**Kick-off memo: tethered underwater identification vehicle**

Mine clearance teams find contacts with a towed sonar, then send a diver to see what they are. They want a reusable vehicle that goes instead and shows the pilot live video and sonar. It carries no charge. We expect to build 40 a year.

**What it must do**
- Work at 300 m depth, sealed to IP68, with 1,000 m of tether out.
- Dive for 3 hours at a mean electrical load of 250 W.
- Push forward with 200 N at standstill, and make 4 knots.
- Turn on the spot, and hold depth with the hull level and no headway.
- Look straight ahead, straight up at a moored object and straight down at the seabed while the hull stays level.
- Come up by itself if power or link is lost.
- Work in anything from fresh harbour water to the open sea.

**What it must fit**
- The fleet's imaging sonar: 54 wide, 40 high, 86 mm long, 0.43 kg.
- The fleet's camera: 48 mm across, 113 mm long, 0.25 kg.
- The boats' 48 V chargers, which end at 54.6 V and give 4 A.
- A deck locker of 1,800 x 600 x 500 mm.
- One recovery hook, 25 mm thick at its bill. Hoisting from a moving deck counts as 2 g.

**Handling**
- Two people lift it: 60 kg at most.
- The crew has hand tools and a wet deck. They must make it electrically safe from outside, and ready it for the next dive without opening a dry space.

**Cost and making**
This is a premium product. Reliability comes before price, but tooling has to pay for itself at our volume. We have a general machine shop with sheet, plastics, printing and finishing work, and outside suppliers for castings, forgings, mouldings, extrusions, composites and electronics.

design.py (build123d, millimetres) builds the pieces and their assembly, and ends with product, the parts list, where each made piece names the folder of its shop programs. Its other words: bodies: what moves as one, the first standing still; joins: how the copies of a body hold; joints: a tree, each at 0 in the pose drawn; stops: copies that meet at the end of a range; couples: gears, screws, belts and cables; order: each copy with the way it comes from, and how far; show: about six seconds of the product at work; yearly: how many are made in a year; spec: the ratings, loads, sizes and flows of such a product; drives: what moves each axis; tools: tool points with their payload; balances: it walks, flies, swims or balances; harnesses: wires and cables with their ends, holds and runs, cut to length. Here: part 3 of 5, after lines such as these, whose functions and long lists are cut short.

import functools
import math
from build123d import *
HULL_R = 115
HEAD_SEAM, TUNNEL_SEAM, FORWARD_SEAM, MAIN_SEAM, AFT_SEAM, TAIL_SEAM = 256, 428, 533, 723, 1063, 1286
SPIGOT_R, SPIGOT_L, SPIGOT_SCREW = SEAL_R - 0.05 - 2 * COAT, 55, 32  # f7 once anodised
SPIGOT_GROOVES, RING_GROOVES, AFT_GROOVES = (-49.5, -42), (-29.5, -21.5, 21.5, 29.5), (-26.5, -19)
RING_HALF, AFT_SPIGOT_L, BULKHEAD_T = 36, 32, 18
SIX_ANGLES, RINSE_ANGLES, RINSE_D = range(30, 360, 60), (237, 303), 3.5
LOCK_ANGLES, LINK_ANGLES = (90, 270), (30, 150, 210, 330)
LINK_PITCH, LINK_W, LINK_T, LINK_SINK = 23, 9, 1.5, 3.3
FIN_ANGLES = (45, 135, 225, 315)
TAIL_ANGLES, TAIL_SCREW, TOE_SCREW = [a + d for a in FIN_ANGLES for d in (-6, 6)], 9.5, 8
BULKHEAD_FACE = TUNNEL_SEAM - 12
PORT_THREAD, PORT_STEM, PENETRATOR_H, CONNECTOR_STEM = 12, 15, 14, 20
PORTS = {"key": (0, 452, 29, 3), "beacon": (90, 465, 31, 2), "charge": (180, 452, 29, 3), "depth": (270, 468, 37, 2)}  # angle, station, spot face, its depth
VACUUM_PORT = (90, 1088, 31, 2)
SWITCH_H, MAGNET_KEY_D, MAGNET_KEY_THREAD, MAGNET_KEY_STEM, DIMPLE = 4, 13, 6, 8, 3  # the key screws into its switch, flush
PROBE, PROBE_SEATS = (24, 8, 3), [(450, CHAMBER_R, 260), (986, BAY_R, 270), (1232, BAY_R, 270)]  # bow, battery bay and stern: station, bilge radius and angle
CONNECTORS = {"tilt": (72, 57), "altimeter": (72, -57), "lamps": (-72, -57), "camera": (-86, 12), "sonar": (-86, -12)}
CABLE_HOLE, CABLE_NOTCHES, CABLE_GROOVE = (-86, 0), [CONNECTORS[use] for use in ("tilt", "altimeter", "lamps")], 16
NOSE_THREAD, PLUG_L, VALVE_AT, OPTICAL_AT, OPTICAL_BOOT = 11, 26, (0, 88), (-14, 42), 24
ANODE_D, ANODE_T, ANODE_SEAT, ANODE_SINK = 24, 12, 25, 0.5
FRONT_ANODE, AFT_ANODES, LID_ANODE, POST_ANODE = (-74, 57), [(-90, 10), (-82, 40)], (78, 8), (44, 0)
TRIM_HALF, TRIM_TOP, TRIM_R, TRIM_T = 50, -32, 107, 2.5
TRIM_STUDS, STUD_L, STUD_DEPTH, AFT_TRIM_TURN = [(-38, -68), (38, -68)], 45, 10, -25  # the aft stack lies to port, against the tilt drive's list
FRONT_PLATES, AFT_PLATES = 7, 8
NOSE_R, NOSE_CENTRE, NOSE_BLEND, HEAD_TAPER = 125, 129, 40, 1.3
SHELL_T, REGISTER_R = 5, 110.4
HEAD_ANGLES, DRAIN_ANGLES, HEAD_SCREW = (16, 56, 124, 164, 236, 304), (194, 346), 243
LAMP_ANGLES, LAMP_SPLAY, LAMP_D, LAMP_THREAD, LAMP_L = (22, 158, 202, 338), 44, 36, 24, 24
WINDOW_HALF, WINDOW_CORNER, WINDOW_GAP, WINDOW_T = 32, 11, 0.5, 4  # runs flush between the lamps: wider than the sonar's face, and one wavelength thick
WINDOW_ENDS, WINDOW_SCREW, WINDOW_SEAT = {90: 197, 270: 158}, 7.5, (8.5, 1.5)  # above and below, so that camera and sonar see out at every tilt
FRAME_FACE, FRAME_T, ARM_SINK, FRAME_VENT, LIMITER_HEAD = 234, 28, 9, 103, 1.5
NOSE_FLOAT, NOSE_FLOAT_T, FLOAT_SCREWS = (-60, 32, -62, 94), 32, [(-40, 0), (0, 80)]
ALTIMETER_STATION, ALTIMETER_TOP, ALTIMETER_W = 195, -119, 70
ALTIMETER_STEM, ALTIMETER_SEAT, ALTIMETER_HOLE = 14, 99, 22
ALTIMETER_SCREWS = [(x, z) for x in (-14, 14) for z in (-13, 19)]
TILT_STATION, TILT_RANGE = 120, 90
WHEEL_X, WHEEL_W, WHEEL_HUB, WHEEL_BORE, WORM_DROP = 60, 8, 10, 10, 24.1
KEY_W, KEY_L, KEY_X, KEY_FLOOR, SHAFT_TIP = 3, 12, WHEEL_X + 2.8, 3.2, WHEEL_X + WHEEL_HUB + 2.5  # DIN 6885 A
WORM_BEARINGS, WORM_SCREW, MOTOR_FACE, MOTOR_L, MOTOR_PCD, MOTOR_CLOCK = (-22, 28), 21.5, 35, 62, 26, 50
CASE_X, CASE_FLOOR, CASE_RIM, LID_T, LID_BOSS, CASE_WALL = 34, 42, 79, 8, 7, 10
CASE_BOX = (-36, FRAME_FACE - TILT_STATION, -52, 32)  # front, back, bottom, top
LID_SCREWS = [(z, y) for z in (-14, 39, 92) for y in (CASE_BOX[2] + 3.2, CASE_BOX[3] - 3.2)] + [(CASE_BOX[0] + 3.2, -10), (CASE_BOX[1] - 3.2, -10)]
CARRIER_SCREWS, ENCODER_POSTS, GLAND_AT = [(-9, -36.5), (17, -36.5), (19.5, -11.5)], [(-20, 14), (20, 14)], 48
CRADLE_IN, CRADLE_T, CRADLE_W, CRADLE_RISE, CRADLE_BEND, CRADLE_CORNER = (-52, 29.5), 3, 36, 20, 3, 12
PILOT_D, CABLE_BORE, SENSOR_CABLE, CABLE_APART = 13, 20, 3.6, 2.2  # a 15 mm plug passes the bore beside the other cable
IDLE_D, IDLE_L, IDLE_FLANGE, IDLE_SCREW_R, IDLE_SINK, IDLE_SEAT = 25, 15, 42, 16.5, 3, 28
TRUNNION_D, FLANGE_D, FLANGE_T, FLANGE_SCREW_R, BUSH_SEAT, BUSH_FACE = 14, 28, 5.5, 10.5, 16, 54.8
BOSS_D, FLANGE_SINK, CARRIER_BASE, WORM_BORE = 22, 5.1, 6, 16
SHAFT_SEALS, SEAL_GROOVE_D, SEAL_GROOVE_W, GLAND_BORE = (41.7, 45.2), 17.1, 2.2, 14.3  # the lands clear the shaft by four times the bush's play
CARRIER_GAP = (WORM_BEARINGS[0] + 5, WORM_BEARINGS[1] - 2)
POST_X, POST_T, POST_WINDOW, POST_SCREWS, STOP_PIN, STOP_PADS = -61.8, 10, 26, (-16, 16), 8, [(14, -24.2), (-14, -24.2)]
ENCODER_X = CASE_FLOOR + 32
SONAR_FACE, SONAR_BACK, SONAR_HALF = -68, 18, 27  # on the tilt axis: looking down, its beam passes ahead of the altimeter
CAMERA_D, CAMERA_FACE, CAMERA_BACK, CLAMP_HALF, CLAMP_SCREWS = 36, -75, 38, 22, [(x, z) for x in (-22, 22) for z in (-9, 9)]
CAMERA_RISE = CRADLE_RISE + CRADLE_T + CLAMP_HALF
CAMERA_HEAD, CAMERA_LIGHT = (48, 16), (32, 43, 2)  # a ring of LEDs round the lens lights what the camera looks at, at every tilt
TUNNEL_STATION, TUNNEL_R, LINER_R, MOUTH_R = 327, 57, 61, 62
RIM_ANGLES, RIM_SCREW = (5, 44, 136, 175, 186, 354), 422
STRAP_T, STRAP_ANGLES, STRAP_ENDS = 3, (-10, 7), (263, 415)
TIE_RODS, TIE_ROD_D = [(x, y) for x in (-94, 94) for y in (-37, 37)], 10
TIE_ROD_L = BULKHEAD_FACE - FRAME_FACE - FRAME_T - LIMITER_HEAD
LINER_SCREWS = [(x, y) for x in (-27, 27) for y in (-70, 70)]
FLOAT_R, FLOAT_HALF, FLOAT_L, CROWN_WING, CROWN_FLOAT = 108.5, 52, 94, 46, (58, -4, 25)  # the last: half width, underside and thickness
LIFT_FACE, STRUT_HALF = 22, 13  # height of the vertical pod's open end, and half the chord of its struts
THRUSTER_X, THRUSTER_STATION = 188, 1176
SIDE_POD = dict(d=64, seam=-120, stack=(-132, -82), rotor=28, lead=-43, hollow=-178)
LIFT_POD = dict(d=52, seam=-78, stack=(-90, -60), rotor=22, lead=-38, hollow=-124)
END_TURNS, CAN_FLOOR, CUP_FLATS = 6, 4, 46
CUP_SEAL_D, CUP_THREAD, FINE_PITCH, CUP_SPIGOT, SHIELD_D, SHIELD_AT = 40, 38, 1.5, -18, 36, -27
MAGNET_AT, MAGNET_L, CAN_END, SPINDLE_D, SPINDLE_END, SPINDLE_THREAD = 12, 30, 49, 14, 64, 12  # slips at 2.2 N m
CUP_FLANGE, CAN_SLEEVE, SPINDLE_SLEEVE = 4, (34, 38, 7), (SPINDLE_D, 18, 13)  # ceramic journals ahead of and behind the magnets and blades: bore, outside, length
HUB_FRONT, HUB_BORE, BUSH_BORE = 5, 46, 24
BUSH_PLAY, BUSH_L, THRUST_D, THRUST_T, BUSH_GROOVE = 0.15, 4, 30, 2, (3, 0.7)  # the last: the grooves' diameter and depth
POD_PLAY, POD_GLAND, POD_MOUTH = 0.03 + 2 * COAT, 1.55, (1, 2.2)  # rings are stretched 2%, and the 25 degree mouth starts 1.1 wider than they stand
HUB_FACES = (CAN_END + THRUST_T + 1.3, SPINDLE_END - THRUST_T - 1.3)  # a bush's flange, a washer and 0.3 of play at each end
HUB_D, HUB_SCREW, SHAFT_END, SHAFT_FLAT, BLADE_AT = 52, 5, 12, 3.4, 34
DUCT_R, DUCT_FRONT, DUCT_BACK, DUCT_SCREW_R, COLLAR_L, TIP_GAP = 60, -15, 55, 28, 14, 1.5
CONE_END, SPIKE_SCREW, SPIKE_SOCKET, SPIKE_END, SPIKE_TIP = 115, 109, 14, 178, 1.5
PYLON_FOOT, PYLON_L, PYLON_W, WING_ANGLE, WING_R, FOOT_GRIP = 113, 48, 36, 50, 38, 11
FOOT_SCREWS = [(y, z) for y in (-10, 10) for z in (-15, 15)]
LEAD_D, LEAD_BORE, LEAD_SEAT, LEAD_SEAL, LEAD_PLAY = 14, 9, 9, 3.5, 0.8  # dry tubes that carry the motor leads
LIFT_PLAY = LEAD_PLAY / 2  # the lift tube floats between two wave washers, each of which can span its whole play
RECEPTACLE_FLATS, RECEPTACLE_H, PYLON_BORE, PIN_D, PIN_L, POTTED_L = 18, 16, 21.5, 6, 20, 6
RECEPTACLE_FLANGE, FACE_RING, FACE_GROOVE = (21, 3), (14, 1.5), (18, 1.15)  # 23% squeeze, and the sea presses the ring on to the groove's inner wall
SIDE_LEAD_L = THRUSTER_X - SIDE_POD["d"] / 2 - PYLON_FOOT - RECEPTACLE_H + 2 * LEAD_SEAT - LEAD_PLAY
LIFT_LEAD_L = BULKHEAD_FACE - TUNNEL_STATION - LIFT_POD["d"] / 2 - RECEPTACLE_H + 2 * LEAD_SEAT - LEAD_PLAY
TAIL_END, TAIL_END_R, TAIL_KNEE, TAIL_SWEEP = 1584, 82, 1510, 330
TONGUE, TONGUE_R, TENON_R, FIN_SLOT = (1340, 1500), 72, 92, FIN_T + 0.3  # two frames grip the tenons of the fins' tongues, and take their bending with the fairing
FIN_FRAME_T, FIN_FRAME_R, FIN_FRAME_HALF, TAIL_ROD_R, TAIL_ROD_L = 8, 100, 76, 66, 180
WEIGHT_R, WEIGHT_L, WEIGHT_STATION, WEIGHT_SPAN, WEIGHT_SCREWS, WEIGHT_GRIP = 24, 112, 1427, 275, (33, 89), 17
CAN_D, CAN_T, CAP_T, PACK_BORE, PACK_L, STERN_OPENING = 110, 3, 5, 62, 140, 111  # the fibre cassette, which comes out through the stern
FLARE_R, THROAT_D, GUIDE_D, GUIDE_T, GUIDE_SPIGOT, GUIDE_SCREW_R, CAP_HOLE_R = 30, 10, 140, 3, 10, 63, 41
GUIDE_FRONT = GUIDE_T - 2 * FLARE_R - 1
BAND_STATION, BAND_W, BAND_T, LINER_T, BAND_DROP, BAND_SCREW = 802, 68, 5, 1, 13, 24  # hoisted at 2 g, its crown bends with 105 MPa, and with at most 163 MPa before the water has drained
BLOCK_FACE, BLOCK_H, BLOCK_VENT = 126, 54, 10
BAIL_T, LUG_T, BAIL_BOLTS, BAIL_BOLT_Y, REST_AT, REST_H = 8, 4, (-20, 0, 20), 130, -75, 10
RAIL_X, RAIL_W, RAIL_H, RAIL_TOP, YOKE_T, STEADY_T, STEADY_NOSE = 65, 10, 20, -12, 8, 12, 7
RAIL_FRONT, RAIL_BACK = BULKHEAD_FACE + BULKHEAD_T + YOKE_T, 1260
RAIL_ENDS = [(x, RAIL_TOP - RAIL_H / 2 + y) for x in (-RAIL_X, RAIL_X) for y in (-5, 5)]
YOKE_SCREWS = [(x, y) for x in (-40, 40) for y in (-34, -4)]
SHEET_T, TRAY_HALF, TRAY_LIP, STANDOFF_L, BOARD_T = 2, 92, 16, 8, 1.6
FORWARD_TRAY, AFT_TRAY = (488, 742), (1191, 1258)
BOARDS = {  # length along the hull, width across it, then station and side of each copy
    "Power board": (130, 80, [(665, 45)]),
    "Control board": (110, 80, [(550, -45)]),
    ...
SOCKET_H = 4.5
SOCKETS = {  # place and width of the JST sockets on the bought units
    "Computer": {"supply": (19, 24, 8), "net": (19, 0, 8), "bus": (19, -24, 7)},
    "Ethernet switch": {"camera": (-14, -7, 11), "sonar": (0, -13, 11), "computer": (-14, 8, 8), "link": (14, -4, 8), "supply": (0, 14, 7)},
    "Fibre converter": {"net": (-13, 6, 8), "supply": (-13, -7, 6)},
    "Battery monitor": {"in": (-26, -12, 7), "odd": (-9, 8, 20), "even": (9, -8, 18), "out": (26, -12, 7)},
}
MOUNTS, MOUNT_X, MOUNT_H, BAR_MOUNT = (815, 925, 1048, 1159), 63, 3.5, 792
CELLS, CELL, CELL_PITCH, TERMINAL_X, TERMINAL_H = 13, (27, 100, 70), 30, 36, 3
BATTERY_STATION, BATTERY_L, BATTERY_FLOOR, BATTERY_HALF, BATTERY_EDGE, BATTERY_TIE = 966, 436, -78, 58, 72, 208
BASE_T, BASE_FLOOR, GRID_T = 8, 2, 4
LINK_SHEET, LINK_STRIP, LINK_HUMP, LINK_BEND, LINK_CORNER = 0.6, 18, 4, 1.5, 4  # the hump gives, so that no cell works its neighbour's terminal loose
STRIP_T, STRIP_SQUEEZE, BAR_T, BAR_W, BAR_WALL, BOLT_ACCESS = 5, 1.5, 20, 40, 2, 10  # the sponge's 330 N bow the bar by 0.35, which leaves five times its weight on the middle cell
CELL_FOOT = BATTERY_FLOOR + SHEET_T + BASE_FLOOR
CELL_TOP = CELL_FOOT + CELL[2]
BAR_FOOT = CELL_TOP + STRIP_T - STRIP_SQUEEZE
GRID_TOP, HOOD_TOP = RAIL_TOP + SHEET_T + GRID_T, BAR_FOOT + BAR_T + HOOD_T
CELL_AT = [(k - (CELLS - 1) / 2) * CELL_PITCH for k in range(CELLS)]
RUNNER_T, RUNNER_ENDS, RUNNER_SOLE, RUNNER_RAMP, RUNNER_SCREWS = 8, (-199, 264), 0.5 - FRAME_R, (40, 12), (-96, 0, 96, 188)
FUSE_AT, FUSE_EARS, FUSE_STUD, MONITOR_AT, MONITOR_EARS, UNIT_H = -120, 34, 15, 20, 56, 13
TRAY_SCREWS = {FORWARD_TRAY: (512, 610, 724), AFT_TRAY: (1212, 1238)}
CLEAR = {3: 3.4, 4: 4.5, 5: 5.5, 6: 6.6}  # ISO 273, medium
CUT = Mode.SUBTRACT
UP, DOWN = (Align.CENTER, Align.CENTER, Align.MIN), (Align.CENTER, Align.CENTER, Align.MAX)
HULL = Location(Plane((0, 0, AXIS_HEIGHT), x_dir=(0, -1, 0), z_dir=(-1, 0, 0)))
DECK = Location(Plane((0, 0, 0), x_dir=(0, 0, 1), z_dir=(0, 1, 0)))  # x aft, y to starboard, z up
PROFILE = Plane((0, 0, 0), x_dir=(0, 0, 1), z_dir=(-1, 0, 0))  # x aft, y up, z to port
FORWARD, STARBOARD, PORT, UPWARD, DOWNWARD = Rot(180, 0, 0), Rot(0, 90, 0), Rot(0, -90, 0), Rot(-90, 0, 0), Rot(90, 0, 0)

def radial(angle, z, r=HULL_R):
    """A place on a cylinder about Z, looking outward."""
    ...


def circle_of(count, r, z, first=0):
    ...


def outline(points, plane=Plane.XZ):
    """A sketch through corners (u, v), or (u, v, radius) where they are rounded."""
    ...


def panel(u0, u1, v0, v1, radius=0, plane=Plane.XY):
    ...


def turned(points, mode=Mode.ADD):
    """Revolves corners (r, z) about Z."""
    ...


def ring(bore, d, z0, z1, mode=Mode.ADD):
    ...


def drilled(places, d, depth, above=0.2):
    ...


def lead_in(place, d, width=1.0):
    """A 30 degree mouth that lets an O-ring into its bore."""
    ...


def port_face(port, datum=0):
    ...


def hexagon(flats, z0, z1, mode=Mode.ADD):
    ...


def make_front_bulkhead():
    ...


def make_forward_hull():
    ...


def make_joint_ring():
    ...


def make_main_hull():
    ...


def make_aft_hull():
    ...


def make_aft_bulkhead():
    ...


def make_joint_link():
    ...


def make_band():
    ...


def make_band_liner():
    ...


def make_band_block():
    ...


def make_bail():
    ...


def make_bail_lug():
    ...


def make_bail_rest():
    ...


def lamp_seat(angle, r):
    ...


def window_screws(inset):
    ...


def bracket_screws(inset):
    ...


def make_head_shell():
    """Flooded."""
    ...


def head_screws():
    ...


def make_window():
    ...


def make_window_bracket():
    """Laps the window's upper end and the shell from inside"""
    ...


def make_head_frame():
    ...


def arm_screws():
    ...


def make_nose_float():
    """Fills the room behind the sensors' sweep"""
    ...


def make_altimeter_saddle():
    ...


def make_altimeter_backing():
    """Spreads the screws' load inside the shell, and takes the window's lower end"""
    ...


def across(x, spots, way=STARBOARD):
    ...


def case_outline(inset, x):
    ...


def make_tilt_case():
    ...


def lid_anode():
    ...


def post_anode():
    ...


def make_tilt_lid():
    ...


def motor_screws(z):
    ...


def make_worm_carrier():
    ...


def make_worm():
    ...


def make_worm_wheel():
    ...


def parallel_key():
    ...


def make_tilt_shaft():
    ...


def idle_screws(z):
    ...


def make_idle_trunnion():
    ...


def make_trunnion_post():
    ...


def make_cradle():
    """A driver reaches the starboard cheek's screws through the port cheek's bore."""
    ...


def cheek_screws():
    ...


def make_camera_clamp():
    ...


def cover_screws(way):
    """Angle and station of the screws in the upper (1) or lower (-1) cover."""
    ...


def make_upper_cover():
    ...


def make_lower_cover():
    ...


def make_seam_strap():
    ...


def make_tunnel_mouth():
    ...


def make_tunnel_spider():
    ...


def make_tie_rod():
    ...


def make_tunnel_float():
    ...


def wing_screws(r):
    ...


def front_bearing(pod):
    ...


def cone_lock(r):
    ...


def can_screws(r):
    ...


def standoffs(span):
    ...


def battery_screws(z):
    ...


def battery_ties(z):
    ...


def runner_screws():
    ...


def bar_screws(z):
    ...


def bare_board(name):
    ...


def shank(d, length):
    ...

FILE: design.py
@functools.cache
def cap_screw(d, length):
    head, key = {3: (2.75, 2.5), 4: (3.5, 3), 5: (4.25, 4), 6: (5, 5)}[d]
    with BuildPart() as part:
        turned([(0, d), (0.9 * head, d), (head, 0.9 * d), (head, 0), (d / 2, 0), *shank(d, length)])
        hexagon(key, 0.45 * d, d, CUT)
    return part.part


@functools.cache
def button_screw(d, length):
    head, key = {3: (2.85, 2), 4: (3.8, 2.5), 5: (4.75, 3), 6: (5.25, 4)}[d]
    with BuildPart() as part:
        turned([(0, 0.55 * d), (0.6 * head, 0.55 * d, 0.15 * d), (head, 0.1 * d), (head, 0), (d / 2, 0), *shank(d, length)])
        hexagon(key, 0.2 * d, d, CUT)
    return part.part


@functools.cache
def sunk_screw(d, length):
    with BuildPart() as part:
        turned([(0, 0), (1.12 * d, 0), (d / 2, -0.62 * d), *shank(d, length)])
        hexagon((d + 1) / 2, -0.44 * d, 0, CUT)
    return part.part


def set_screw(d, length):
    with BuildPart() as part:
        turned([(0, 0), (d / 2, 0), *shank(d, length)])
        hexagon(d / 2, -0.4 * length, 0, CUT)
    return part.part


def lock_nut(d=5, flats=8, high=4.7, top=6.2):
    with BuildPart() as part:
        hexagon(flats, 0, high)
        ring(0, 0.9 * flats, high, top)
        ring(0, d, 0, top, CUT)
    return part.part


def sleeve(bore, d, length):
    with BuildPart() as part:
        ring(bore, d, 0, length)
    return part.part


def circlip(bore, d, t):
    with BuildPart() as part:
        with BuildSketch():
            Circle(d / 2)
            with Locations((d / 2, -2.2), (d / 2, 2.2)):
                Circle(1.6)
                Circle(0.75, mode=CUT)
            Circle(bore / 2, mode=CUT)
            Rectangle(d, 1.6, align=(Align.MIN, Align.CENTER), mode=CUT)
        extrude(amount=t)
    return part.part


def twin_bush(d, length):
    with BuildPart() as part:
        ring(0, d, 0, length)
        drilled([Pos(0, y, length) for y in (-CABLE_APART, CABLE_APART)], SENSOR_CABLE, length)
    return part.part


def o_ring(bore, cord):
    with BuildPart() as part:
        Torus((bore + cord) / 2, cord / 2)
    return part.part


def stepped(*steps, bore=0):
    """A round unit from steps (d, z0, z1)."""
    with BuildPart() as part:
        for d, z0, z1 in steps:
            ring(bore, d, z0, z1)
    return part.part


def flanged_bush(d, seat, flange):
    return stepped((seat + 0.06, -7, 0), (flange, 0, 1), bore=d + 0.02)


def pod_ring(seal_d):
    """As it lies stretched in its groove."""
    return o_ring(seal_d - 2 * POD_GLAND, 2)


def wave_washer(bore, d, high, t=0.2):
    """Bowed higher than the gap that it sits in"""
    with BuildPart() as part:
        crest = [(-d / 2, 0), (-d / 4, 0), (-d / 8, high - t), (d / 8, high - t), (d / 4, 0), (d / 2, 0)]
        extrude(outline(crest + [(u, v + t) for u, v in reversed(crest)]), d / 2, both=True)
        ring(bore, d - 0.4, 0, high, Mode.INTERSECT)
    return part.part


# ---- Bought units
def stator(pod):
    front, back = pod["stack"]
    return stepped((pod["d"] - 12.04, front, back), (pod["d"] - 17, front - END_TURNS, back + END_TURNS), bore=pod["rotor"] + 1)


def rotor(pod):
    return stepped((pod["rotor"], *pod["stack"]), bore=10.04)


def port_unit(d, high, dimple, neck=None, key_thread=None):
    """A fitting for an M12 hull port, with its own face O-ring."""
    foot = [(neck / 2, 0), (neck / 2, 2.2), (d / 2, 2.2)] if neck else [(d / 2, 0)]
    with BuildPart() as part:
        turned([(0, -PORT_STEM), (PORT_THREAD / 2, -PORT_STEM), (PORT_THREAD / 2, 0), *foot, (d / 2, high, 1.5), (0, high)])
        if dimple:
            drilled([Pos(0, 0, high)], dimple, DIMPLE)
        if key_thread:
            drilled([Pos(0, 0, high - DIMPLE)], key_thread, MAGNET_KEY_STEM + 2)
    return part.part


def make_magnet_key():
    """The magnet is in its stem, and a nylon patch keeps it from working loose."""
    with BuildPart() as part:
        turned([(0, DIMPLE), (MAGNET_KEY_D / 2 - 0.2, DIMPLE, 0.5), (MAGNET_KEY_D / 2 - 0.2, 0), (MAGNET_KEY_THREAD / 2, 0), *shank(MAGNET_KEY_THREAD, MAGNET_KEY_STEM)])
        hexagon(4, 0.5, DIMPLE, CUT)
    return part.part


def make_thruster_socket():
    with BuildPart() as part:
        ring(0, PORT_THREAD, -PORT_STEM, 0)
        hexagon(RECEPTACLE_FLATS, 0, RECEPTACLE_H)
        ring(0, RECEPTACLE_FLANGE[0], 0, RECEPTACLE_FLANGE[1])
        ring(FACE_RING[0], FACE_GROOVE[0], 0, FACE_GROOVE[1], CUT)
        drilled([at(RECEPTACLE_H)], LEAD_D, LEAD_SEAT)
        drilled([at(RECEPTACLE_H - LEAD_SEAT)], PIN_D + 0.1, PIN_L)
        lead_in(at(RECEPTACLE_H), LEAD_D)
    return part.part


def make_thruster_plug():
    with BuildPart() as part:
        turned([(0, -POTTED_L), (LEAD_BORE / 2 - 0.05, -POTTED_L), (LEAD_BORE / 2 - 0.05, 0), (PIN_D / 2, 0), (PIN_D / 2, PIN_L, 2), (0, PIN_L)])
    return part.part


def make_propeller_bush():
    """Water runs in by the grooves of one thrust face, along both bores, and out by those of the other."""
    bore, (d, depth) = SPINDLE_SLEEVE[1] + BUSH_PLAY, BUSH_GROOVE
    seat = BUSH_BORE / 2 + 0.04
    with BuildPart() as part:
        turned([(bore / 2, -BUSH_L), (seat - 0.3, -BUSH_L), (seat, 0.5 - BUSH_L), (seat, 0), (THRUST_D / 2, 0), (THRUST_D / 2, THRUST_T), (bore / 2, THRUST_T)])
        drilled([radial(a, THRUST_T + d / 2 - depth, THRUST_D / 2) for a in SIX_ANGLES], d, 8)
        drilled(circle_of(3, bore / 2 - d / 2 + 1, THRUST_T, SIX_ANGLES[0]), d, THRUST_T + BUSH_L)
    return part.part


def penetrator(stem):
    with BuildPart() as part:
        ring(0, 10, -stem, 0)
        hexagon(14, 0, 7)
        ring(0, NOSE_THREAD, 7, PENETRATOR_H)
    return part.part


def plug_body():
    """A locking sleeve on the connector's nose, and the moulding behind it."""
    turned([(NOSE_THREAD / 2, 8), (7.5, 8), (7.5, PENETRATOR_H + 5), (6, PENETRATOR_H + 5), (6, PENETRATOR_H + 16, 1.5), (0, PENETRATOR_H + 16), (0, PENETRATOR_H), (NOSE_THREAD / 2, PENETRATOR_H)])


def make_wet_plug():
    with BuildPart() as part:
        plug_body()
        ring(0, 7, PENETRATOR_H, PENETRATOR_H + PLUG_L)
    return part.part


def make_optical_plug():
    with BuildPart() as part:
        plug_body()
        with Locations(at(OPTICAL_BOOT) * STARBOARD):
            Cone(4, 2, PLUG_L, align=UP)
    return part.part


def make_fibre_pack():
    """The fibre's outer end is potted into a connector on the pack's front face."""
    connector = penetrator(CAP_T)
    with BuildPart() as part:
        ring(PACK_BORE, CAN_D - 2 * CAN_T - 0.2, 0, PACK_L)
        add(PACK_CONNECTOR * connector)
    return part.part


def make_lamp():
    with BuildPart() as part:
        turned([(0, -LAMP_L), (LAMP_THREAD / 2, -LAMP_L), (LAMP_THREAD / 2, 0), (LAMP_D / 2, 0), (LAMP_D / 2, 0.8), (15, 2), (13.5, 2), (13.5, 0.5), (0, 0.5)])
    return part.part


def make_altimeter():
    with BuildPart() as part:
        extrude(outline([(-21, 0), (-16, -45), (28, -44, 110), (61, -32), (61, 0)], PROFILE), ALTIMETER_W / 2, both=True)  # the back is upright
        extrude(panel(-21.5, 61.5, -ALTIMETER_W / 2 + 0.5, ALTIMETER_W / 2 - 0.5, 16, Plane(DECK)), -50, mode=Mode.INTERSECT)
        with Locations(UPWARD):
            Cylinder(6, ALTIMETER_STEM, align=UP)
        drilled([Pos(x, 0, z) * UPWARD for x, z in ALTIMETER_SCREWS], 4, 12)
    return part.part


def make_camera():
    (head, length), (bore, d, depth) = CAMERA_HEAD, CAMERA_LIGHT
    with BuildPart() as part:
        turned([(0, CAMERA_FACE + 3), (14, CAMERA_FACE + 3), (14, CAMERA_FACE), (head / 2, CAMERA_FACE, 2), (head / 2, CAMERA_FACE + length, 2),
                (CAMERA_D / 2, CAMERA_FACE + length + 4), (CAMERA_D / 2, CAMERA_BACK, 3), (0, CAMERA_BACK)])
        ring(bore, d, CAMERA_FACE, CAMERA_FACE + depth, CUT)
    return part.part


def make_sonar():
    with BuildPart() as part:
        extrude(panel(SONAR_FACE, SONAR_BACK, -2 * CRADLE_RISE, 0, 6, PROFILE), SONAR_HALF, both=True)
        drilled([Pos(x, 0, z) * UPWARD for x, z in CLAMP_SCREWS], 4, 11)
    return part.part


def make_tilt_motor():
    with BuildPart() as part:
        ring(0, 32, 0, MOTOR_L)
        ring(16, 18.96, -1.9, 0)
        ring(0, 6.1, 0, 5.2, CUT)
        drilled([place * FORWARD for place in motor_screws(0)], 3, 8)
    return part.part


def make_tilt_motor_shaft():
    with BuildPart() as part:
        ring(0, 5.98, -17, 5)
        extrude(panel(-3, 3, -4, -2.5, plane=Plane.XY.offset(-17)), 12, mode=CUT)
    return part.part


def make_lid_seal():
    with BuildPart() as part:
        extrude(case_outline(6.45, CASE_RIM + 0.45) - case_outline(8.45, CASE_RIM + 0.45), 2)
        fillet([edge for face in part.faces().filter_by(Axis.X) for edge in face.edges()], 0.95)
    return part.part


def make_encoder():
    with BuildPart() as part:
        extrude(outline([(-23.5, 18, 3), (23.5, 18, 3), (23.5, -8, 3), (-23.5, -8, 3)], PROFILE.offset(-ENCODER_X - BOARD_T)), BOARD_T)
        extrude(panel(-2.5, 2.5, -2.5, 2.5, plane=PROFILE.offset(-ENCODER_X)), 1)
        drilled(across(ENCODER_X + BOARD_T, ENCODER_POSTS), 3.2, BOARD_T)
    return part.part


def make_encoder_post():
    with BuildPart() as part:
        hexagon(5, 0, ENCODER_X - CASE_FLOOR)
        ring(0, 3, -4, 0)
        drilled([Pos(0, 0, ENCODER_X - CASE_FLOOR)], 3, 7)
    return part.part


def upright_sockets(name, z):
    for u, v, width in SOCKETS[name].values():
        with Locations((u, v, z)):
            Box(4.5, width, SOCKET_H, align=UP)


def module(name, block):
    """A bought board with its heat sink or cage (x0, x1, y0, y1, height) and its upright sockets."""
    with BuildPart() as part:
        add(bare_board(name))
        extrude(panel(*block[:4], plane=Plane.XY.offset(BOARD_T)), block[4])
        upright_sockets(name, BOARD_T)
    return part.part


def terminals():
    return [Pos(0, y, CELL[2] + TERMINAL_H) for y in (-TERMINAL_X, TERMINAL_X)]

def make_cell():
    with BuildPart() as part:
        extrude(panel(-CELL[0] / 2, CELL[0] / 2, -CELL[1] / 2, CELL[1] / 2, 3), CELL[2])
        with Locations(*[(0, y, CELL[2]) for y in (-TERMINAL_X, TERMINAL_X)]):
            Cylinder(7, TERMINAL_H, align=UP)
        drilled(terminals(), 4, 8)
    return part.part


def eared_unit(ears, width):
    with BuildPart() as part:
        extrude(panel(-ears - 6, ears + 6, -width / 2, width / 2, 5), 3)
        Box(2 * ears - 12, width, UNIT_H, align=UP)
        drilled([Pos(x, 0, 3) for x in (-ears, ears)], CLEAR[4], 3)
    return part.part


def make_fuse():
    nut = lock_nut()
    with BuildPart() as part:
        add(eared_unit(FUSE_EARS, 22))
        with Locations(*[(x, 0, UNIT_H) for x in (-FUSE_STUD, FUSE_STUD)]):
            Cylinder(2.5, 9, align=UP)
            add(Pos(0, 0, 1.2) * nut)
    return part.part


def make_battery_monitor():
    with BuildPart() as part:
        add(eared_unit(MONITOR_EARS, 42))
        upright_sockets("Battery monitor", UNIT_H)
    return part.part


def make_tie_mount():
    with BuildPart() as part:
        extrude(panel(-6.25, 6.25, -6.25, 6.25, 1.5), 1.2)
        Box(7, 5, MOUNT_H, align=UP)
        with Locations((0, 0, 1.2)):
            Box(3.5, 5, 1.3, align=UP, mode=CUT)
    return part.part


def make_leak_probe():
    with BuildPart() as part:
        Box(*PROBE, align=UP)
    return part.part


# ---- Where the copies stand, in the hull's frame
def at(station):
    return Pos(0, 0, station)


def deck(station, x, y):
    return Pos(x, y, station) * DECK


def each(frames, *places):
    return [frame * place for frame in frames for place in places]


TILT, BAND, TAIL, BATTERY = at(TILT_STATION), at(BAND_STATION), at(TAIL_SEAM), deck(BATTERY_STATION, 0, 0)
TUNNEL, WORM, AFT_FACE = deck(TUNNEL_STATION, 0, 0), TILT * Pos(WHEEL_X, -WORM_DROP), at(TAIL_SEAM + BULKHEAD_T)
SIDES = [Rot(0, 0, a) * Pos(THRUSTER_X, 0, THRUSTER_STATION) for a in (0, 180)]
LIFT = TUNNEL * at(LIFT_FACE) * Rot(0, 0, 180)
PODS, POD_SIZES = [*SIDES, LIFT], [SIDE_POD, SIDE_POD, LIFT_POD]
SIDE_LEADS, LIFT_SEAT = (each(frames, radial(180, pod["lead"], pod["d"] / 2 - LEAD_SEAT)) for frames, pod in ((SIDES, SIDE_POD), ([LIFT], LIFT_POD)))
LIFT_LEAD = each(LIFT_SEAT, at(LIFT_PLAY))
MOTOR_BEARINGS = [frame * at(z) for frame, pod in zip(PODS, POD_SIZES) for z in (front_bearing(pod), SHIELD_AT)]
TILT_SHAFT, LENS = TILT * Pos(CRADLE_IN[1] + CRADLE_T, 0) * STARBOARD, TILT * Pos(0, CAMERA_RISE)
STERN, OPTICAL = at(TAIL_END), AFT_FACE * Pos(*OPTICAL_AT)
PACK, PACK_CONNECTOR = STERN * at(GUIDE_FRONT - PACK_L), Pos(0, -CAP_HOLE_R) * FORWARD * Rot(0, 0, -15)
IDLE = TILT * Pos(CRADLE_IN[0] - CRADLE_T, 0) * PORT
LEAD_ENDS = each(SIDE_LEADS, at(SIDE_LEAD_L)) + each(LIFT_LEAD, at(LIFT_LEAD_L))
RECEPTACLES = [end * at(play + RECEPTACLE_H - LEAD_SEAT) * FORWARD for end, play in zip(LEAD_ENDS, (LEAD_PLAY, LEAD_PLAY, LIFT_PLAY))]
ROD_ENDS = circle_of(4, TAIL_ROD_R, TONGUE[1]) + each(circle_of(4, TAIL_ROD_R, TONGUE[0]), FORWARD)
FINS = [TAIL * Rot(0, 0, a) for a in FIN_ANGLES]
WEIGHTS = [Rot(0, 0, a) * Pos(WEIGHT_SPAN, 0, WEIGHT_STATION) * Rot(0, 0, turn) for a, turn in zip(FIN_ANGLES[2:], (90, -90))]
LAMPS = [lamp_seat(a, math.sqrt(NOSE_R**2 - (LAMP_THREAD / 2 + 0.25) ** 2)) for a in LAMP_ANGLES]
BAND_HALVES = [BAND * Rot(0, a, 0) for a in (0, 180)]
BAND_SCREWS = [BAND * radial(a, z, 0) for a in (0, 180) for z in (-BAND_SCREW, BAND_SCREW)]
STANDOFFS = [deck(z, x, RAIL_TOP) for span in TRAY_SCREWS for z, x in standoffs(span)]
CELL_PLACES = [BATTERY * Pos(x, 0, CELL_FOOT) * Rot(0, 0, 180 * k) for k, x in enumerate(CELL_AT)]
END_RINGS = {1: 1.6, 2 * CELLS - 2: 0.8}  # the string's two ends take ring terminals in place of a link
TERMINAL_SEATS = [place * at(END_RINGS.get(k, LINK_SHEET)) for k, place in enumerate(each(CELL_PLACES, *terminals()))]
ANODES = [*[AFT_FACE * Pos(x, y, -ANODE_SINK) for x, y in AFT_ANODES], Pos(*FRONT_ANODE, BULKHEAD_FACE + ANODE_SINK) * FORWARD, TILT * lid_anode(), TILT * post_anode()]
TRIM_STACKS = [(at(BULKHEAD_FACE) * Rot(0, 180, 0), FRONT_PLATES), (AFT_FACE * Rot(0, 0, AFT_TRIM_TURN), AFT_PLATES)]
TRIM_SEATS = [stack * Pos(x, y, plates * TRIM_T) for stack, plates in TRIM_STACKS for x, y in TRIM_STUDS]
CONNECTOR_PLACES = [Pos(x, y, BULKHEAD_FACE) * FORWARD for x, y in CONNECTORS.values()]

PLACES = {
    "Front bulkhead": [at(TUNNEL_SEAM)],
    "Forward hull": [at(FORWARD_SEAM)],
    "Joint ring": [at(MAIN_SEAM)],
    "Main hull": [at(MAIN_SEAM)],
    "Aft hull": [at(AFT_SEAM)],
    "Aft bulkhead": [TAIL],
    "Hull O-ring": [at(seam + z) for seam, spots in ((FORWARD_SEAM, SPIGOT_GROOVES), (MAIN_SEAM, RING_GROOVES), (AFT_SEAM, SPIGOT_GROOVES), (TAIL_SEAM, AFT_GROOVES)) for z in spots],
    "Hull screw": [radial(a, seam - SPIGOT_SCREW) for seam, angles in ((FORWARD_SEAM, SIX_ANGLES), (AFT_SEAM, LOCK_ANGLES)) for a in angles],
    "Joint link": [radial(a, MAIN_SEAM, HULL_R - LINK_SINK) for a in LINK_ANGLES],
    "Link screw": [radial(a, MAIN_SEAM + way * LINK_PITCH / 2, HULL_R - LINK_SINK + LINK_T) for way in (-1, 1) for a in LINK_ANGLES],
    "Tail screw": [radial(a, TAIL_SEAM + way * TAIL_SCREW) for way in (-1, 1) for a in TAIL_ANGLES],
    "Toe screw": [radial(a, TAIL_SEAM + TOE_SCREW) for a in FIN_ANGLES],
    "Key switch": [port_face(PORTS["key"])],
    "Magnet key": [port_face(PORTS["key"]) * at(SWITCH_H - DIMPLE)],
    "Beacon": [port_face(PORTS["beacon"])],
    "Charge socket": [port_face(PORTS["charge"])],
    "Depth sensor": [port_face(PORTS["depth"])],
    "Vacuum plug": [port_face(VACUUM_PORT)],
    "Relief valve": [AFT_FACE * Pos(*VALVE_AT)],
    "Bulkhead connector": CONNECTOR_PLACES,
    "Wet plug": CONNECTOR_PLACES,
    "Anode": ANODES,
    "Anode screw": each(ANODES, at(ANODE_T)),

    "Band": BAND_HALVES,
    "Band liner": BAND_HALVES,
    "Band block": [BAND * Rot(0, 0, a) for a in (0, 180)],
    "Band washer": each(BAND_SCREWS, at(BLOCK_FACE)),
    "Band screw": each(BAND_SCREWS, at(BLOCK_FACE + 1.6)),
    "Bail": [BAND * Pos(BAIL_T / 2, 0) * Location(PROFILE)],
    "Bail lug": [BAND * Pos(x, 0) * Location(PROFILE) for x in (BAIL_T / 2 + LUG_T, -BAIL_T / 2)],
    "Bail bolt": each([BAND], *across(BAIL_T / 2 + LUG_T, [(z, BAIL_BOLT_Y) for z in BAIL_BOLTS])),
    "Bail nut": each([BAND], *across(-BAIL_T / 2 - LUG_T, [(z, BAIL_BOLT_Y) for z in BAIL_BOLTS], PORT)),
    "Bail rest": [BAND * radial(90, REST_AT)],
    "Rest screw": [BAND * radial(90, REST_AT, HULL_R + 5) * FORWARD],

    "Head shell": [at(0)],
    "Head screw": head_screws(),
    "Window": [at(0)],
    "Window screw": window_screws(WINDOW_SEAT[1]),
    "Window bracket": [at(0)],
    "Bracket screw": bracket_screws(0.2),
    "Bracket insert": bracket_screws(SHELL_T + 0.05) + window_screws(WINDOW_T + 0.1),
    "Lamp": LAMPS,
    "Lamp lens": each(LAMPS, at(0.5)),
    "Lamp nut": [lamp_seat(a, math.sqrt((NOSE_R - SHELL_T) ** 2 - 16**2)) * FORWARD for a in LAMP_ANGLES],
    "Altimeter": [Pos(0, ALTIMETER_TOP, ALTIMETER_STATION)],
    "Altimeter saddle": [at(ALTIMETER_STATION)],
    "Altimeter screw": [Pos(x, -ALTIMETER_SEAT, ALTIMETER_STATION + z) * UPWARD for x, z in ALTIMETER_SCREWS],
    "Altimeter backing": [at(ALTIMETER_STATION)],
    "Head frame": [at(FRAME_FACE)],
    "Head insert": [radial(a, HEAD_SCREW, REGISTER_R - 0.05) for a in HEAD_ANGLES],
    "Rod limiter": [Pos(x, y, FRAME_FACE) for x, y in TIE_RODS],
    "Arm limiter": [Pos(x, y, FRAME_FACE) for x, y in arm_screws()],
    "Liner limiter": [Pos(x, y, FRAME_FACE) for x, y in LINER_SCREWS],
    "Nose float": [at(FRAME_FACE - NOSE_FLOAT_T)],
    "Float insert": [Pos(x, y, FRAME_FACE) * FORWARD for x, y in FLOAT_SCREWS],
    "Float washer": [Pos(x, y, FRAME_FACE - NOSE_FLOAT_T) * FORWARD for x, y in FLOAT_SCREWS],
    "Float screw": [Pos(x, y, FRAME_FACE - NOSE_FLOAT_T - 1) * FORWARD for x, y in FLOAT_SCREWS],

    "Tilt case": [TILT],
    "Tilt lid": [TILT],
    "Lid seal": [TILT],
    "Lid screw": each([TILT], *across(CASE_RIM + LID_T, LID_SCREWS)),
    "Arm washer": [Pos(x, y, FRAME_FACE + FRAME_T - ARM_SINK) for x, y in arm_screws()],
    "Arm screw": [Pos(x, y, FRAME_FACE + FRAME_T - ARM_SINK + 0.8) for x, y in arm_screws()],
    "Tilt gland": [TILT * Pos(WHEEL_X, CASE_BOX[3], GLAND_AT) * UPWARD],
    "Worm carrier": [TILT],
    "Carrier screw": each([TILT], *across(CASE_FLOOR + CARRIER_BASE, CARRIER_SCREWS)),
    "Worm": [WORM * Rot(0, 0, -90)],
    "Worm set screw": [WORM * radial(-90, WORM_SCREW, 6.5)],
    "Worm bearing inner": [WORM * at(z) for z in WORM_BEARINGS],
    "Worm bearing outer": [WORM * at(z) for z in WORM_BEARINGS],
    "Tilt motor": [WORM * at(MOTOR_FACE)],
    "Tilt motor shaft": [WORM * at(MOTOR_FACE)],
    "Tilt motor screw": [WORM * place * FORWARD for place in motor_screws(CARRIER_GAP[1])],
    "Worm wheel": [TILT * Pos(WHEEL_X, 0) * STARBOARD],
    "Wheel key": [TILT * Pos(KEY_X, 0) * STARBOARD * radial(0, 0, KEY_FLOOR)],
    "Wheel circlip": [TILT * Pos(WHEEL_X + WHEEL_HUB, 0) * STARBOARD],
    "Tilt shaft": [TILT_SHAFT],
    "Shaft O-ring": [TILT * Pos(x, 0) * STARBOARD for x in SHAFT_SEALS],
    "Shaft washer": [TILT_SHAFT * at(FLANGE_T)],
    "Trunnion bush": [TILT * Pos(BUSH_FACE, 0) * STARBOARD],
    "Idle bush": [TILT * Pos(POST_X, 0) * STARBOARD],
    "Encoder": [TILT],
    "Encoder magnet": [TILT * Pos(SHAFT_TIP - 3, 0) * STARBOARD],
    "Encoder post": each([TILT], *across(CASE_FLOOR, ENCODER_POSTS)),
    "Encoder screw": each([TILT], *across(ENCODER_X + BOARD_T, ENCODER_POSTS)),
    "Idle trunnion": [IDLE],
    "Trunnion screw": each([IDLE], *idle_screws(FLANGE_T - IDLE_SINK)),
    "Trunnion grommet": [TILT * Pos(CRADLE_IN[0] - 0.5, 0) * PORT],
    "Frame grommet": [Pos(*CABLE_HOLE, FRAME_FACE + FRAME_T - 8)],
    "Trunnion post": [TILT],
    "Stop pin": each([TILT], *across(POST_X - POST_T, STOP_PADS)),
    "Stop pad": each([TILT], *across(POST_X, STOP_PADS)),
    "Cradle": [TILT],
    "Cheek screw": each([TILT], *cheek_screws()),
    "Camera clamp": [LENS],
    "Clamp screw": [LENS * Pos(x, CLAMP_HALF, z) * UPWARD for x, z in CLAMP_SCREWS],
    "Camera": [LENS],
    "Camera port": [LENS * at(CAMERA_FACE + 0.5)],
    "Camera light": [LENS * at(CAMERA_FACE)],
    "Sonar": [TILT * Pos(0, CRADLE_RISE)],

    "Upper cover": [at(TUNNEL_STATION)],
    "Lower cover": [at(TUNNEL_STATION)],
    "Seam strap": [at(sum(STRAP_ENDS) / 2) * Rot(0, a, 0) for a in (0, 180)],
    "Strap screw": [radial(a, z) for way in (-1, 1) for a, z in cover_screws(way) if z != RIM_SCREW],
    "Rim screw": [radial(a, RIM_SCREW) for a in RIM_ANGLES],
    "Tunnel spider": [TUNNEL],
    "Tunnel mouth": [TUNNEL * FORWARD, TUNNEL],
    "Liner insert": [Pos(x, y, FRAME_FACE + FRAME_T) * FORWARD for x, y in LINER_SCREWS],
    "Liner washer": [Pos(x, y, FRAME_FACE) * FORWARD for x, y in LINER_SCREWS],
    "Liner screw": [Pos(x, y, FRAME_FACE - 0.8) * FORWARD for x, y in LINER_SCREWS],
    "Collar screw": [LIFT * radial(a, LIFT_POD["lead"], LIFT_POD["d"] / 2 + 4) for a in (90, 270)],
    "Tie rod": [Pos(x, y, BULKHEAD_FACE - TIE_ROD_L) for x, y in TIE_RODS],
    "Frame washer": [Pos(x, y, FRAME_FACE) * FORWARD for x, y in TIE_RODS],
    "Frame screw": [Pos(x, y, FRAME_FACE - 1.2) * FORWARD for x, y in TIE_RODS],
    "Tunnel float": [at(BULKHEAD_FACE - TIE_ROD_L) * Rot(0, 0, a) for a in (0, 180)],
    "Crown float": [at(BULKHEAD_FACE - CROWN_FLOAT[2])],
    "Trim weight": [stack * at(k * TRIM_T) for stack, plates in TRIM_STACKS for k in range(plates)],
    "Trim stud": [stack * Pos(x, y, STUD_L - STUD_DEPTH) for stack, _ in TRIM_STACKS for x, y in TRIM_STUDS],
    "Trim washer": TRIM_SEATS,
    "Trim nut": each(TRIM_SEATS, at(1.6)),

    "Side housing": SIDES,
    "Side cap": SIDES,
    "Side cap O-ring": each(SIDES, at(SIDE_POD["seam"] - 4)),
    "Side stator": SIDES,
    "Side rotor": SIDES,
    "Side shaft": SIDES,
    "Side lead guard": SIDES,
    "Lift housing": [LIFT],
    "Lift cap": [LIFT],
    "Lift cap O-ring": [LIFT * at(LIFT_POD["seam"] - 4)],
    "Lift stator": [LIFT],
    "Lift rotor": [LIFT],
    "Lift shaft": [LIFT],
    "Lift lead guard": [LIFT],
    "Motor bearing inner": MOTOR_BEARINGS,
    "Motor bearing outer": MOTOR_BEARINGS,
    "Bearing shield": PODS,
    "Coupling hub": PODS,
    "Hub set screw": each(PODS, radial(0, HUB_SCREW, SHAFT_FLAT + 8)),
    "Inner magnet ring": each(PODS, at(MAGNET_AT)),
    "Outer magnet ring": each(PODS, at(MAGNET_AT)),
    "Barrier cup": PODS,
    "Cup O-ring": each(PODS, at(-4)),
    "Thrust washer": each(PODS, at(CAN_END), at(SPINDLE_END - 1)),
    "Can sleeve": each(PODS, at(CUP_FLANGE)),
    "Spindle sleeve": each(PODS, at(CAN_END + 1)),
    "Propeller bush": each(PODS, at(HUB_FACES[0]) * FORWARD, at(HUB_FACES[1])),
    "Hub bush": each(PODS, at(HUB_FRONT)),
    "Starboard propeller": SIDES[:1],
    "Port propeller": SIDES[1:],
    "Lift propeller": [LIFT],
    "Spinner": [LIFT],
    "Shroud": SIDES,
    "Shroud screw": each(SIDES, *circle_of(4, DUCT_SCREW_R, DUCT_FRONT + COLLAR_L)),
    "Tail cone": SIDES,
    "Cone lock screw": each(PODS, cone_lock(SPINDLE_THREAD / 2 + 8)),
    "Tail spike": SIDES,
    "Spike screw": each(SIDES, radial(0, SPIKE_SCREW, 10.5)),
    "Pylon": each(SIDES, at(SIDE_POD["lead"])),
    "Foot screw": each(SIDES, *[Pos(PYLON_FOOT + FOOT_GRIP - THRUSTER_X, y, SIDE_POD["lead"] + z) * STARBOARD for y, z in FOOT_SCREWS]),
    "Wing screw": each(SIDES, *wing_screws(WING_R)),
    "Side lead tube": SIDE_LEADS,
    "Lift lead tube": LIFT_LEAD,
    "Lead O-ring": each(SIDE_LEADS, at(LEAD_SEAL), at(SIDE_LEAD_L - LEAD_SEAL)) + each(LIFT_LEAD, at(LEAD_SEAL), at(LIFT_LEAD_L - LEAD_SEAL)),
    "Bond washer": LEAD_ENDS + LIFT_SEAT,
    "Thruster plug": LEAD_ENDS,
    "Thruster socket": RECEPTACLES,
    "Socket O-ring": each(RECEPTACLES, at(FACE_GROOVE[1] - FACE_RING[1] / 2)),

    "Tail fairing": [TAIL],
    "Upper fin": FINS[:2],
    "Lower fin": FINS[2:],
    "Fin frame": [at(TONGUE[1] - FIN_FRAME_T), at(TONGUE[0])],
    "Tail rod": circle_of(4, TAIL_ROD_R, (sum(TONGUE) + TAIL_ROD_L) / 2),
    "Tail rod washer": ROD_ENDS,
    "Tail rod nut": each(ROD_ENDS, at(1.2)),
    "Lower weight": WEIGHTS,
    "Upper weight": each(WEIGHTS, Rot(0, 0, 180)),
    "Weight screw": each(WEIGHTS, *[radial(0, z, WEIGHT_GRIP) for z in WEIGHT_SCREWS]),
    "Tail float": [TAIL],
    "Cassette can": [STERN],
    "Cassette cap": [STERN * at(GUIDE_FRONT - PACK_L - CAP_T)],
    "Can screw": each([STERN], *can_screws(CAN_D / 2 - 0.1)),
    "Fibre pack": [PACK],
    "Optical connector": [OPTICAL],
    "Optical plug": [OPTICAL, PACK * PACK_CONNECTOR],
    "Fibre guide": [STERN],
    "Guide screw": circle_of(4, GUIDE_SCREW_R, TAIL_END + GUIDE_T, 45),
    "Guide insert": circle_of(4, GUIDE_SCREW_R, TAIL_END, 45),

    "Rail": [Pos(x, RAIL_TOP - RAIL_H / 2, RAIL_FRONT) for x in (-RAIL_X, RAIL_X)],
    "Rack yoke": [at(RAIL_FRONT - YOKE_T)],
    "Rail screw": [Pos(x, y, RAIL_FRONT - YOKE_T) * FORWARD for x, y in RAIL_ENDS],
    "Yoke screw": [Pos(x, y, RAIL_FRONT) for x, y in YOKE_SCREWS],
    "Rack steady": [at(RAIL_BACK)],
    "Steady screw": [Pos(x, y, RAIL_BACK + STEADY_T) for x, y in RAIL_ENDS],
    "Forward tray": [deck(FORWARD_TRAY[0], 0, RAIL_TOP)],
    "Aft tray": [deck(AFT_TRAY[0], 0, RAIL_TOP)],
    "Tray screw": [deck(z, x, RAIL_TOP + SHEET_T) for spots in TRAY_SCREWS.values() for z in spots for x in (-RAIL_X, RAIL_X)],
    "Standoff": STANDOFFS,
    "Board screw": each(STANDOFFS, at(STANDOFF_L + BOARD_T)),
    **{name: [deck(z, x, RAIL_TOP + STANDOFF_L) for z, x in spots] for name, (_, _, spots) in BOARDS.items()},
    "Battery tray": [BATTERY],
    "Keel runner": [at(BATTERY_STATION) * Pos(RUNNER_T / 2, 0) * Location(PROFILE)],
    "Runner screw": each([BATTERY], *runner_screws()),
    "Cell base": [BATTERY * at(BATTERY_FLOOR + SHEET_T)],
    "Cell grid": [BATTERY * at(RAIL_TOP + SHEET_T)],
    "Cell": CELL_PLACES,
    "Terminal washer": TERMINAL_SEATS,
    "Terminal screw": each(TERMINAL_SEATS, at(1)),
    "Cell link": [BATTERY * Pos(x + CELL_PITCH / 2, TERMINAL_X if k % 2 else -TERMINAL_X, CELL_TOP + TERMINAL_H) for k, x in enumerate(CELL_AT[:-1])],
    "Cell strip": [BATTERY * at(BAR_FOOT - STRIP_T)],
    "Hold down bar": [BATTERY * at(BAR_FOOT)],
    "Terminal hood": [BATTERY],
    "Battery post": each([BATTERY], *battery_ties(BATTERY_FLOOR + SHEET_T + BASE_T)),
    "Battery bolt": each([BATTERY], *battery_ties(BAR_FOOT + BAR_WALL)),
    "Battery screw": each([BATTERY], *battery_screws(GRID_TOP)),
    "Battery nut": each(each([BATTERY], *battery_ties(BATTERY_FLOOR)), FORWARD),
    "Fuse": [BATTERY * Pos(FUSE_AT, 0, HOOD_TOP)],
    "Battery monitor": [BATTERY * Pos(MONITOR_AT, 0, HOOD_TOP)],
    "Tie mount": [deck(z, x, GRID_TOP) for x in (-MOUNT_X, MOUNT_X) for z in MOUNTS] + [deck(BAR_MOUNT, 0, HOOD_TOP)],
    "Leak probe": [radial(angle, z, math.sqrt(r**2 - (PROBE[1] / 2) ** 2)) * FORWARD for z, r, angle in PROBE_SEATS],
    "Bar screw": each([BATTERY], *bar_screws(HOOD_TOP + 3)),
}


def placed(name, piece):
    return [HULL * place * piece for place in PLACES[name]]


if __name__ == "__main__":
    assembly = Compound(children=[
        *placed("Front bulkhead", make_front_bulkhead()),  # Front bulkhead
        *placed("Forward hull", make_forward_hull()),  # Forward hull
        *placed("Joint ring", make_joint_ring()),  # Joint ring
        *placed("Main hull", make_main_hull()),  # Main hull
        *placed("Aft hull", make_aft_hull()),  # Aft hull
        *placed("Aft bulkhead", make_aft_bulkhead()),  # Aft bulkhead
        *placed("Hull O-ring", o_ring(210, 3.5)),  # Hull O-ring
        *placed("Hull screw", sunk_screw(5, 12)),  # Hull screw
        *placed("Joint link", make_joint_link()),  # Joint link
        *placed("Link screw", button_screw(4, 10)),  # Link screw
        *placed("Tail screw", sunk_screw(4, 12)),  # Tail screw
        *placed("Toe screw", sunk_screw(3, 10)),  # Toe screw
        *placed("Key switch", port_unit(28, SWITCH_H, MAGNET_KEY_D, key_thread=MAGNET_KEY_THREAD)),  # Key switch
        *placed("Magnet key", make_magnet_key()),  # Magnet key
        *placed("Beacon", port_unit(54, 36, 0, neck=30)),  # Beacon
        *placed("Charge socket", port_unit(28, 5, 8)),  # Charge socket
        *placed("Depth sensor", port_unit(36, 5, 6)),  # Depth sensor
        *placed("Vacuum plug", port_unit(30, 8, 8)),  # Vacuum plug
        *placed("Relief valve", penetrator(BULKHEAD_T)),  # Relief valve
        *placed("Bulkhead connector", penetrator(CONNECTOR_STEM)),  # Bulkhead connector
        *placed("Wet plug", make_wet_plug()),  # Wet plug
        *placed("Anode", sleeve(5.5, ANODE_D, ANODE_T)),  # Anode
        *placed("Anode screw", cap_screw(5, 20)),  # Anode screw
        *placed("Band", make_band()),  # Band
        *placed("Band liner", make_band_liner()),  # Band liner
        *placed("Band block", make_band_block()),  # Band block
        *placed("Band washer", sleeve(6.4, 18, 1.6)),  # Band washer
        *placed("Band screw", button_screw(6, 12)),  # Band screw
        *placed("Bail", make_bail()),  # Bail
        *placed("Bail lug", make_bail_lug()),  # Bail lug
        *placed("Bail bolt", button_screw(5, 25)),  # Bail bolt
        *placed("Bail nut", lock_nut()),  # Bail nut
        *placed("Bail rest", make_bail_rest()),  # Bail rest
        *placed("Rest screw", cap_screw(3, 10)),  # Rest screw
        *placed("Head shell", make_head_shell()),  # Head shell
        *placed("Head screw", sunk_screw(5, 16)),  # Head screw
        *placed("Window", make_window()),  # Window
        *placed("Window screw", button_screw(4, 10)),  # Window screw
        *placed("Window bracket", make_window_bracket()),  # Window bracket
        *placed("Bracket screw", sunk_screw(4, 12)),  # Bracket screw
        *placed("Bracket insert", stepped((5, -8, 0), bore=4)),  # Bracket insert
        *placed("Lamp", make_lamp()),  # Lamp
        *placed("Lamp lens", sleeve(0, 27, 1.2)),  # Lamp lens
        *placed("Lamp nut", sleeve(LAMP_THREAD, 32, 5)),  # Lamp nut
        *placed("Altimeter", make_altimeter()),  # Altimeter
        *placed("Altimeter saddle", make_altimeter_saddle()),  # Altimeter saddle
        *placed("Altimeter backing", make_altimeter_backing()),  # Altimeter backing
        *placed("Altimeter screw", cap_screw(4, 30)),  # Altimeter screw
        *placed("Head frame", make_head_frame()),  # Head frame
        *placed("Head insert", stepped((6, -10, 0), bore=5)),  # Head insert
        *placed("Rod limiter", stepped((9.08, 0, FRAME_T), (14, FRAME_T, FRAME_T + LIMITER_HEAD), bore=6.4)),  # Rod limiter
        *placed("Arm limiter", sleeve(4.3, 6.08, FRAME_T - ARM_SINK)),  # Arm limiter
        *placed("Liner limiter", sleeve(4.3, 6.08, FRAME_T)),  # Liner limiter
        *placed("Nose float", make_nose_float()),  # Nose float
        *placed("Float insert", stepped((5, -8, 0), bore=4)),  # Float insert
        *placed("Float washer", sleeve(4.3, 12, 1)),  # Float washer
        *placed("Float screw", button_screw(4, 40)),  # Float screw
        *placed("Tilt case", make_tilt_case()),  # Tilt case
        *placed("Tilt lid", make_tilt_lid()),  # Tilt lid
        *placed("Lid seal", make_lid_seal()),  # Lid seal
        *placed("Lid screw", cap_screw(3, 12)),  # Lid screw
        *placed("Arm washer", sleeve(4.3, 9, 0.8)),  # Arm washer
        *placed("Arm screw", cap_screw(4, 25)),  # Arm screw
        *placed("Tilt gland", penetrator(CASE_WALL)),  # Tilt gland

        *placed("Worm carrier", make_worm_carrier()),  # Worm carrier
        *placed("Carrier screw", cap_screw(3, 10)),  # Carrier screw
        *placed("Worm", make_worm()),  # Worm
        *placed("Worm set screw", set_screw(3, 4)),  # Worm set screw
        *placed("Worm bearing inner", sleeve(10, 12.9, 5)),  # Worm bearing inner
        *placed("Worm bearing outer", sleeve(13.3, 19, 5)),  # Worm bearing outer
        *placed("Tilt motor", make_tilt_motor()),  # Tilt motor
        *placed("Tilt motor shaft", make_tilt_motor_shaft()),  # Tilt motor shaft
        *placed("Tilt motor screw", cap_screw(3, 14)),  # Tilt motor screw
        *placed("Worm wheel", make_worm_wheel()),  # Worm wheel
        *placed("Wheel key", parallel_key()),  # Wheel key
        *placed("Wheel circlip", circlip(9.6, 13.2, 1)),  # Wheel circlip
        *placed("Tilt shaft", make_tilt_shaft()),  # Tilt shaft
        *placed("Shaft O-ring", o_ring(TRUNNION_D, 1.8)),  # Shaft O-ring
        *placed("Shaft washer", sleeve(14.1, 26, 1)),  # Shaft washer
        *placed("Trunnion bush", flanged_bush(TRUNNION_D, BUSH_SEAT, 22)),  # Trunnion bush
        *placed("Idle bush", flanged_bush(IDLE_D, IDLE_SEAT, 35)),  # Idle bush
        *placed("Encoder", make_encoder()),  # Encoder
        *placed("Encoder magnet", sleeve(0, 6, 3)),  # Encoder magnet
        *placed("Encoder post", make_encoder_post()),  # Encoder post
        *placed("Encoder screw", cap_screw(3, 6)),  # Encoder screw
        *placed("Idle trunnion", make_idle_trunnion()),  # Idle trunnion
        *placed("Trunnion screw", cap_screw(3, 6)),  # Trunnion screw
        *placed("Trunnion grommet", twin_bush(CABLE_BORE + 0.1, 18)),  # Trunnion grommet
        *placed("Frame grommet", twin_bush(CABLE_BORE + 0.1, 8)),  # Frame grommet
        *placed("Trunnion post", make_trunnion_post()),  # Trunnion post
        *placed("Stop pin", stepped((STOP_PIN + 0.06, 0, POST_T), (STOP_PIN, POST_T, 20))),  # Stop pin
        *placed("Stop pad", sleeve(STOP_PIN - 0.4, 12, 10)),  # Stop pad
        *placed("Cradle", make_cradle()),  # Cradle
        *placed("Cheek screw", sunk_screw(3, 8)),  # Cheek screw
        *placed("Camera clamp", make_camera_clamp()),  # Camera clamp
        *placed("Clamp screw", cap_screw(4, 55)),  # Clamp screw
        *placed("Camera", make_camera()),  # Camera
        *placed("Camera port", sleeve(0, 28, 2.5)),  # Camera port
        *placed("Camera light", sleeve(*CAMERA_LIGHT)),  # Camera light
        *placed("Sonar", make_sonar()),  # Sonar
        *placed("Upper cover", make_upper_cover()),  # Upper cover
        *placed("Lower cover", make_lower_cover()),  # Lower cover
        *placed("Seam strap", make_seam_strap()),  # Seam strap
        *placed("Strap screw", sunk_screw(3, 6)),  # Strap screw
        *placed("Rim screw", sunk_screw(3, 8)),  # Rim screw
        *placed("Tunnel spider", make_tunnel_spider()),  # Tunnel spider
        *placed("Tunnel mouth", make_tunnel_mouth()),  # Tunnel mouth
        *placed("Liner insert", stepped((5, -8, 0), bore=4)),  # Liner insert
        *placed("Liner washer", sleeve(4.3, 9, 0.8)),  # Liner washer
        *placed("Liner screw", cap_screw(4, 35)),  # Liner screw
        *placed("Collar screw", button_screw(4, 10)),  # Collar screw
        *placed("Tie rod", make_tie_rod()),  # Tie rod
        *placed("Frame washer", sleeve(6.4, 14, 1.2)),  # Frame washer
        *placed("Frame screw", cap_screw(6, 40)),  # Frame screw
        *placed("Tunnel float", make_tunnel_float()),  # Tunnel float
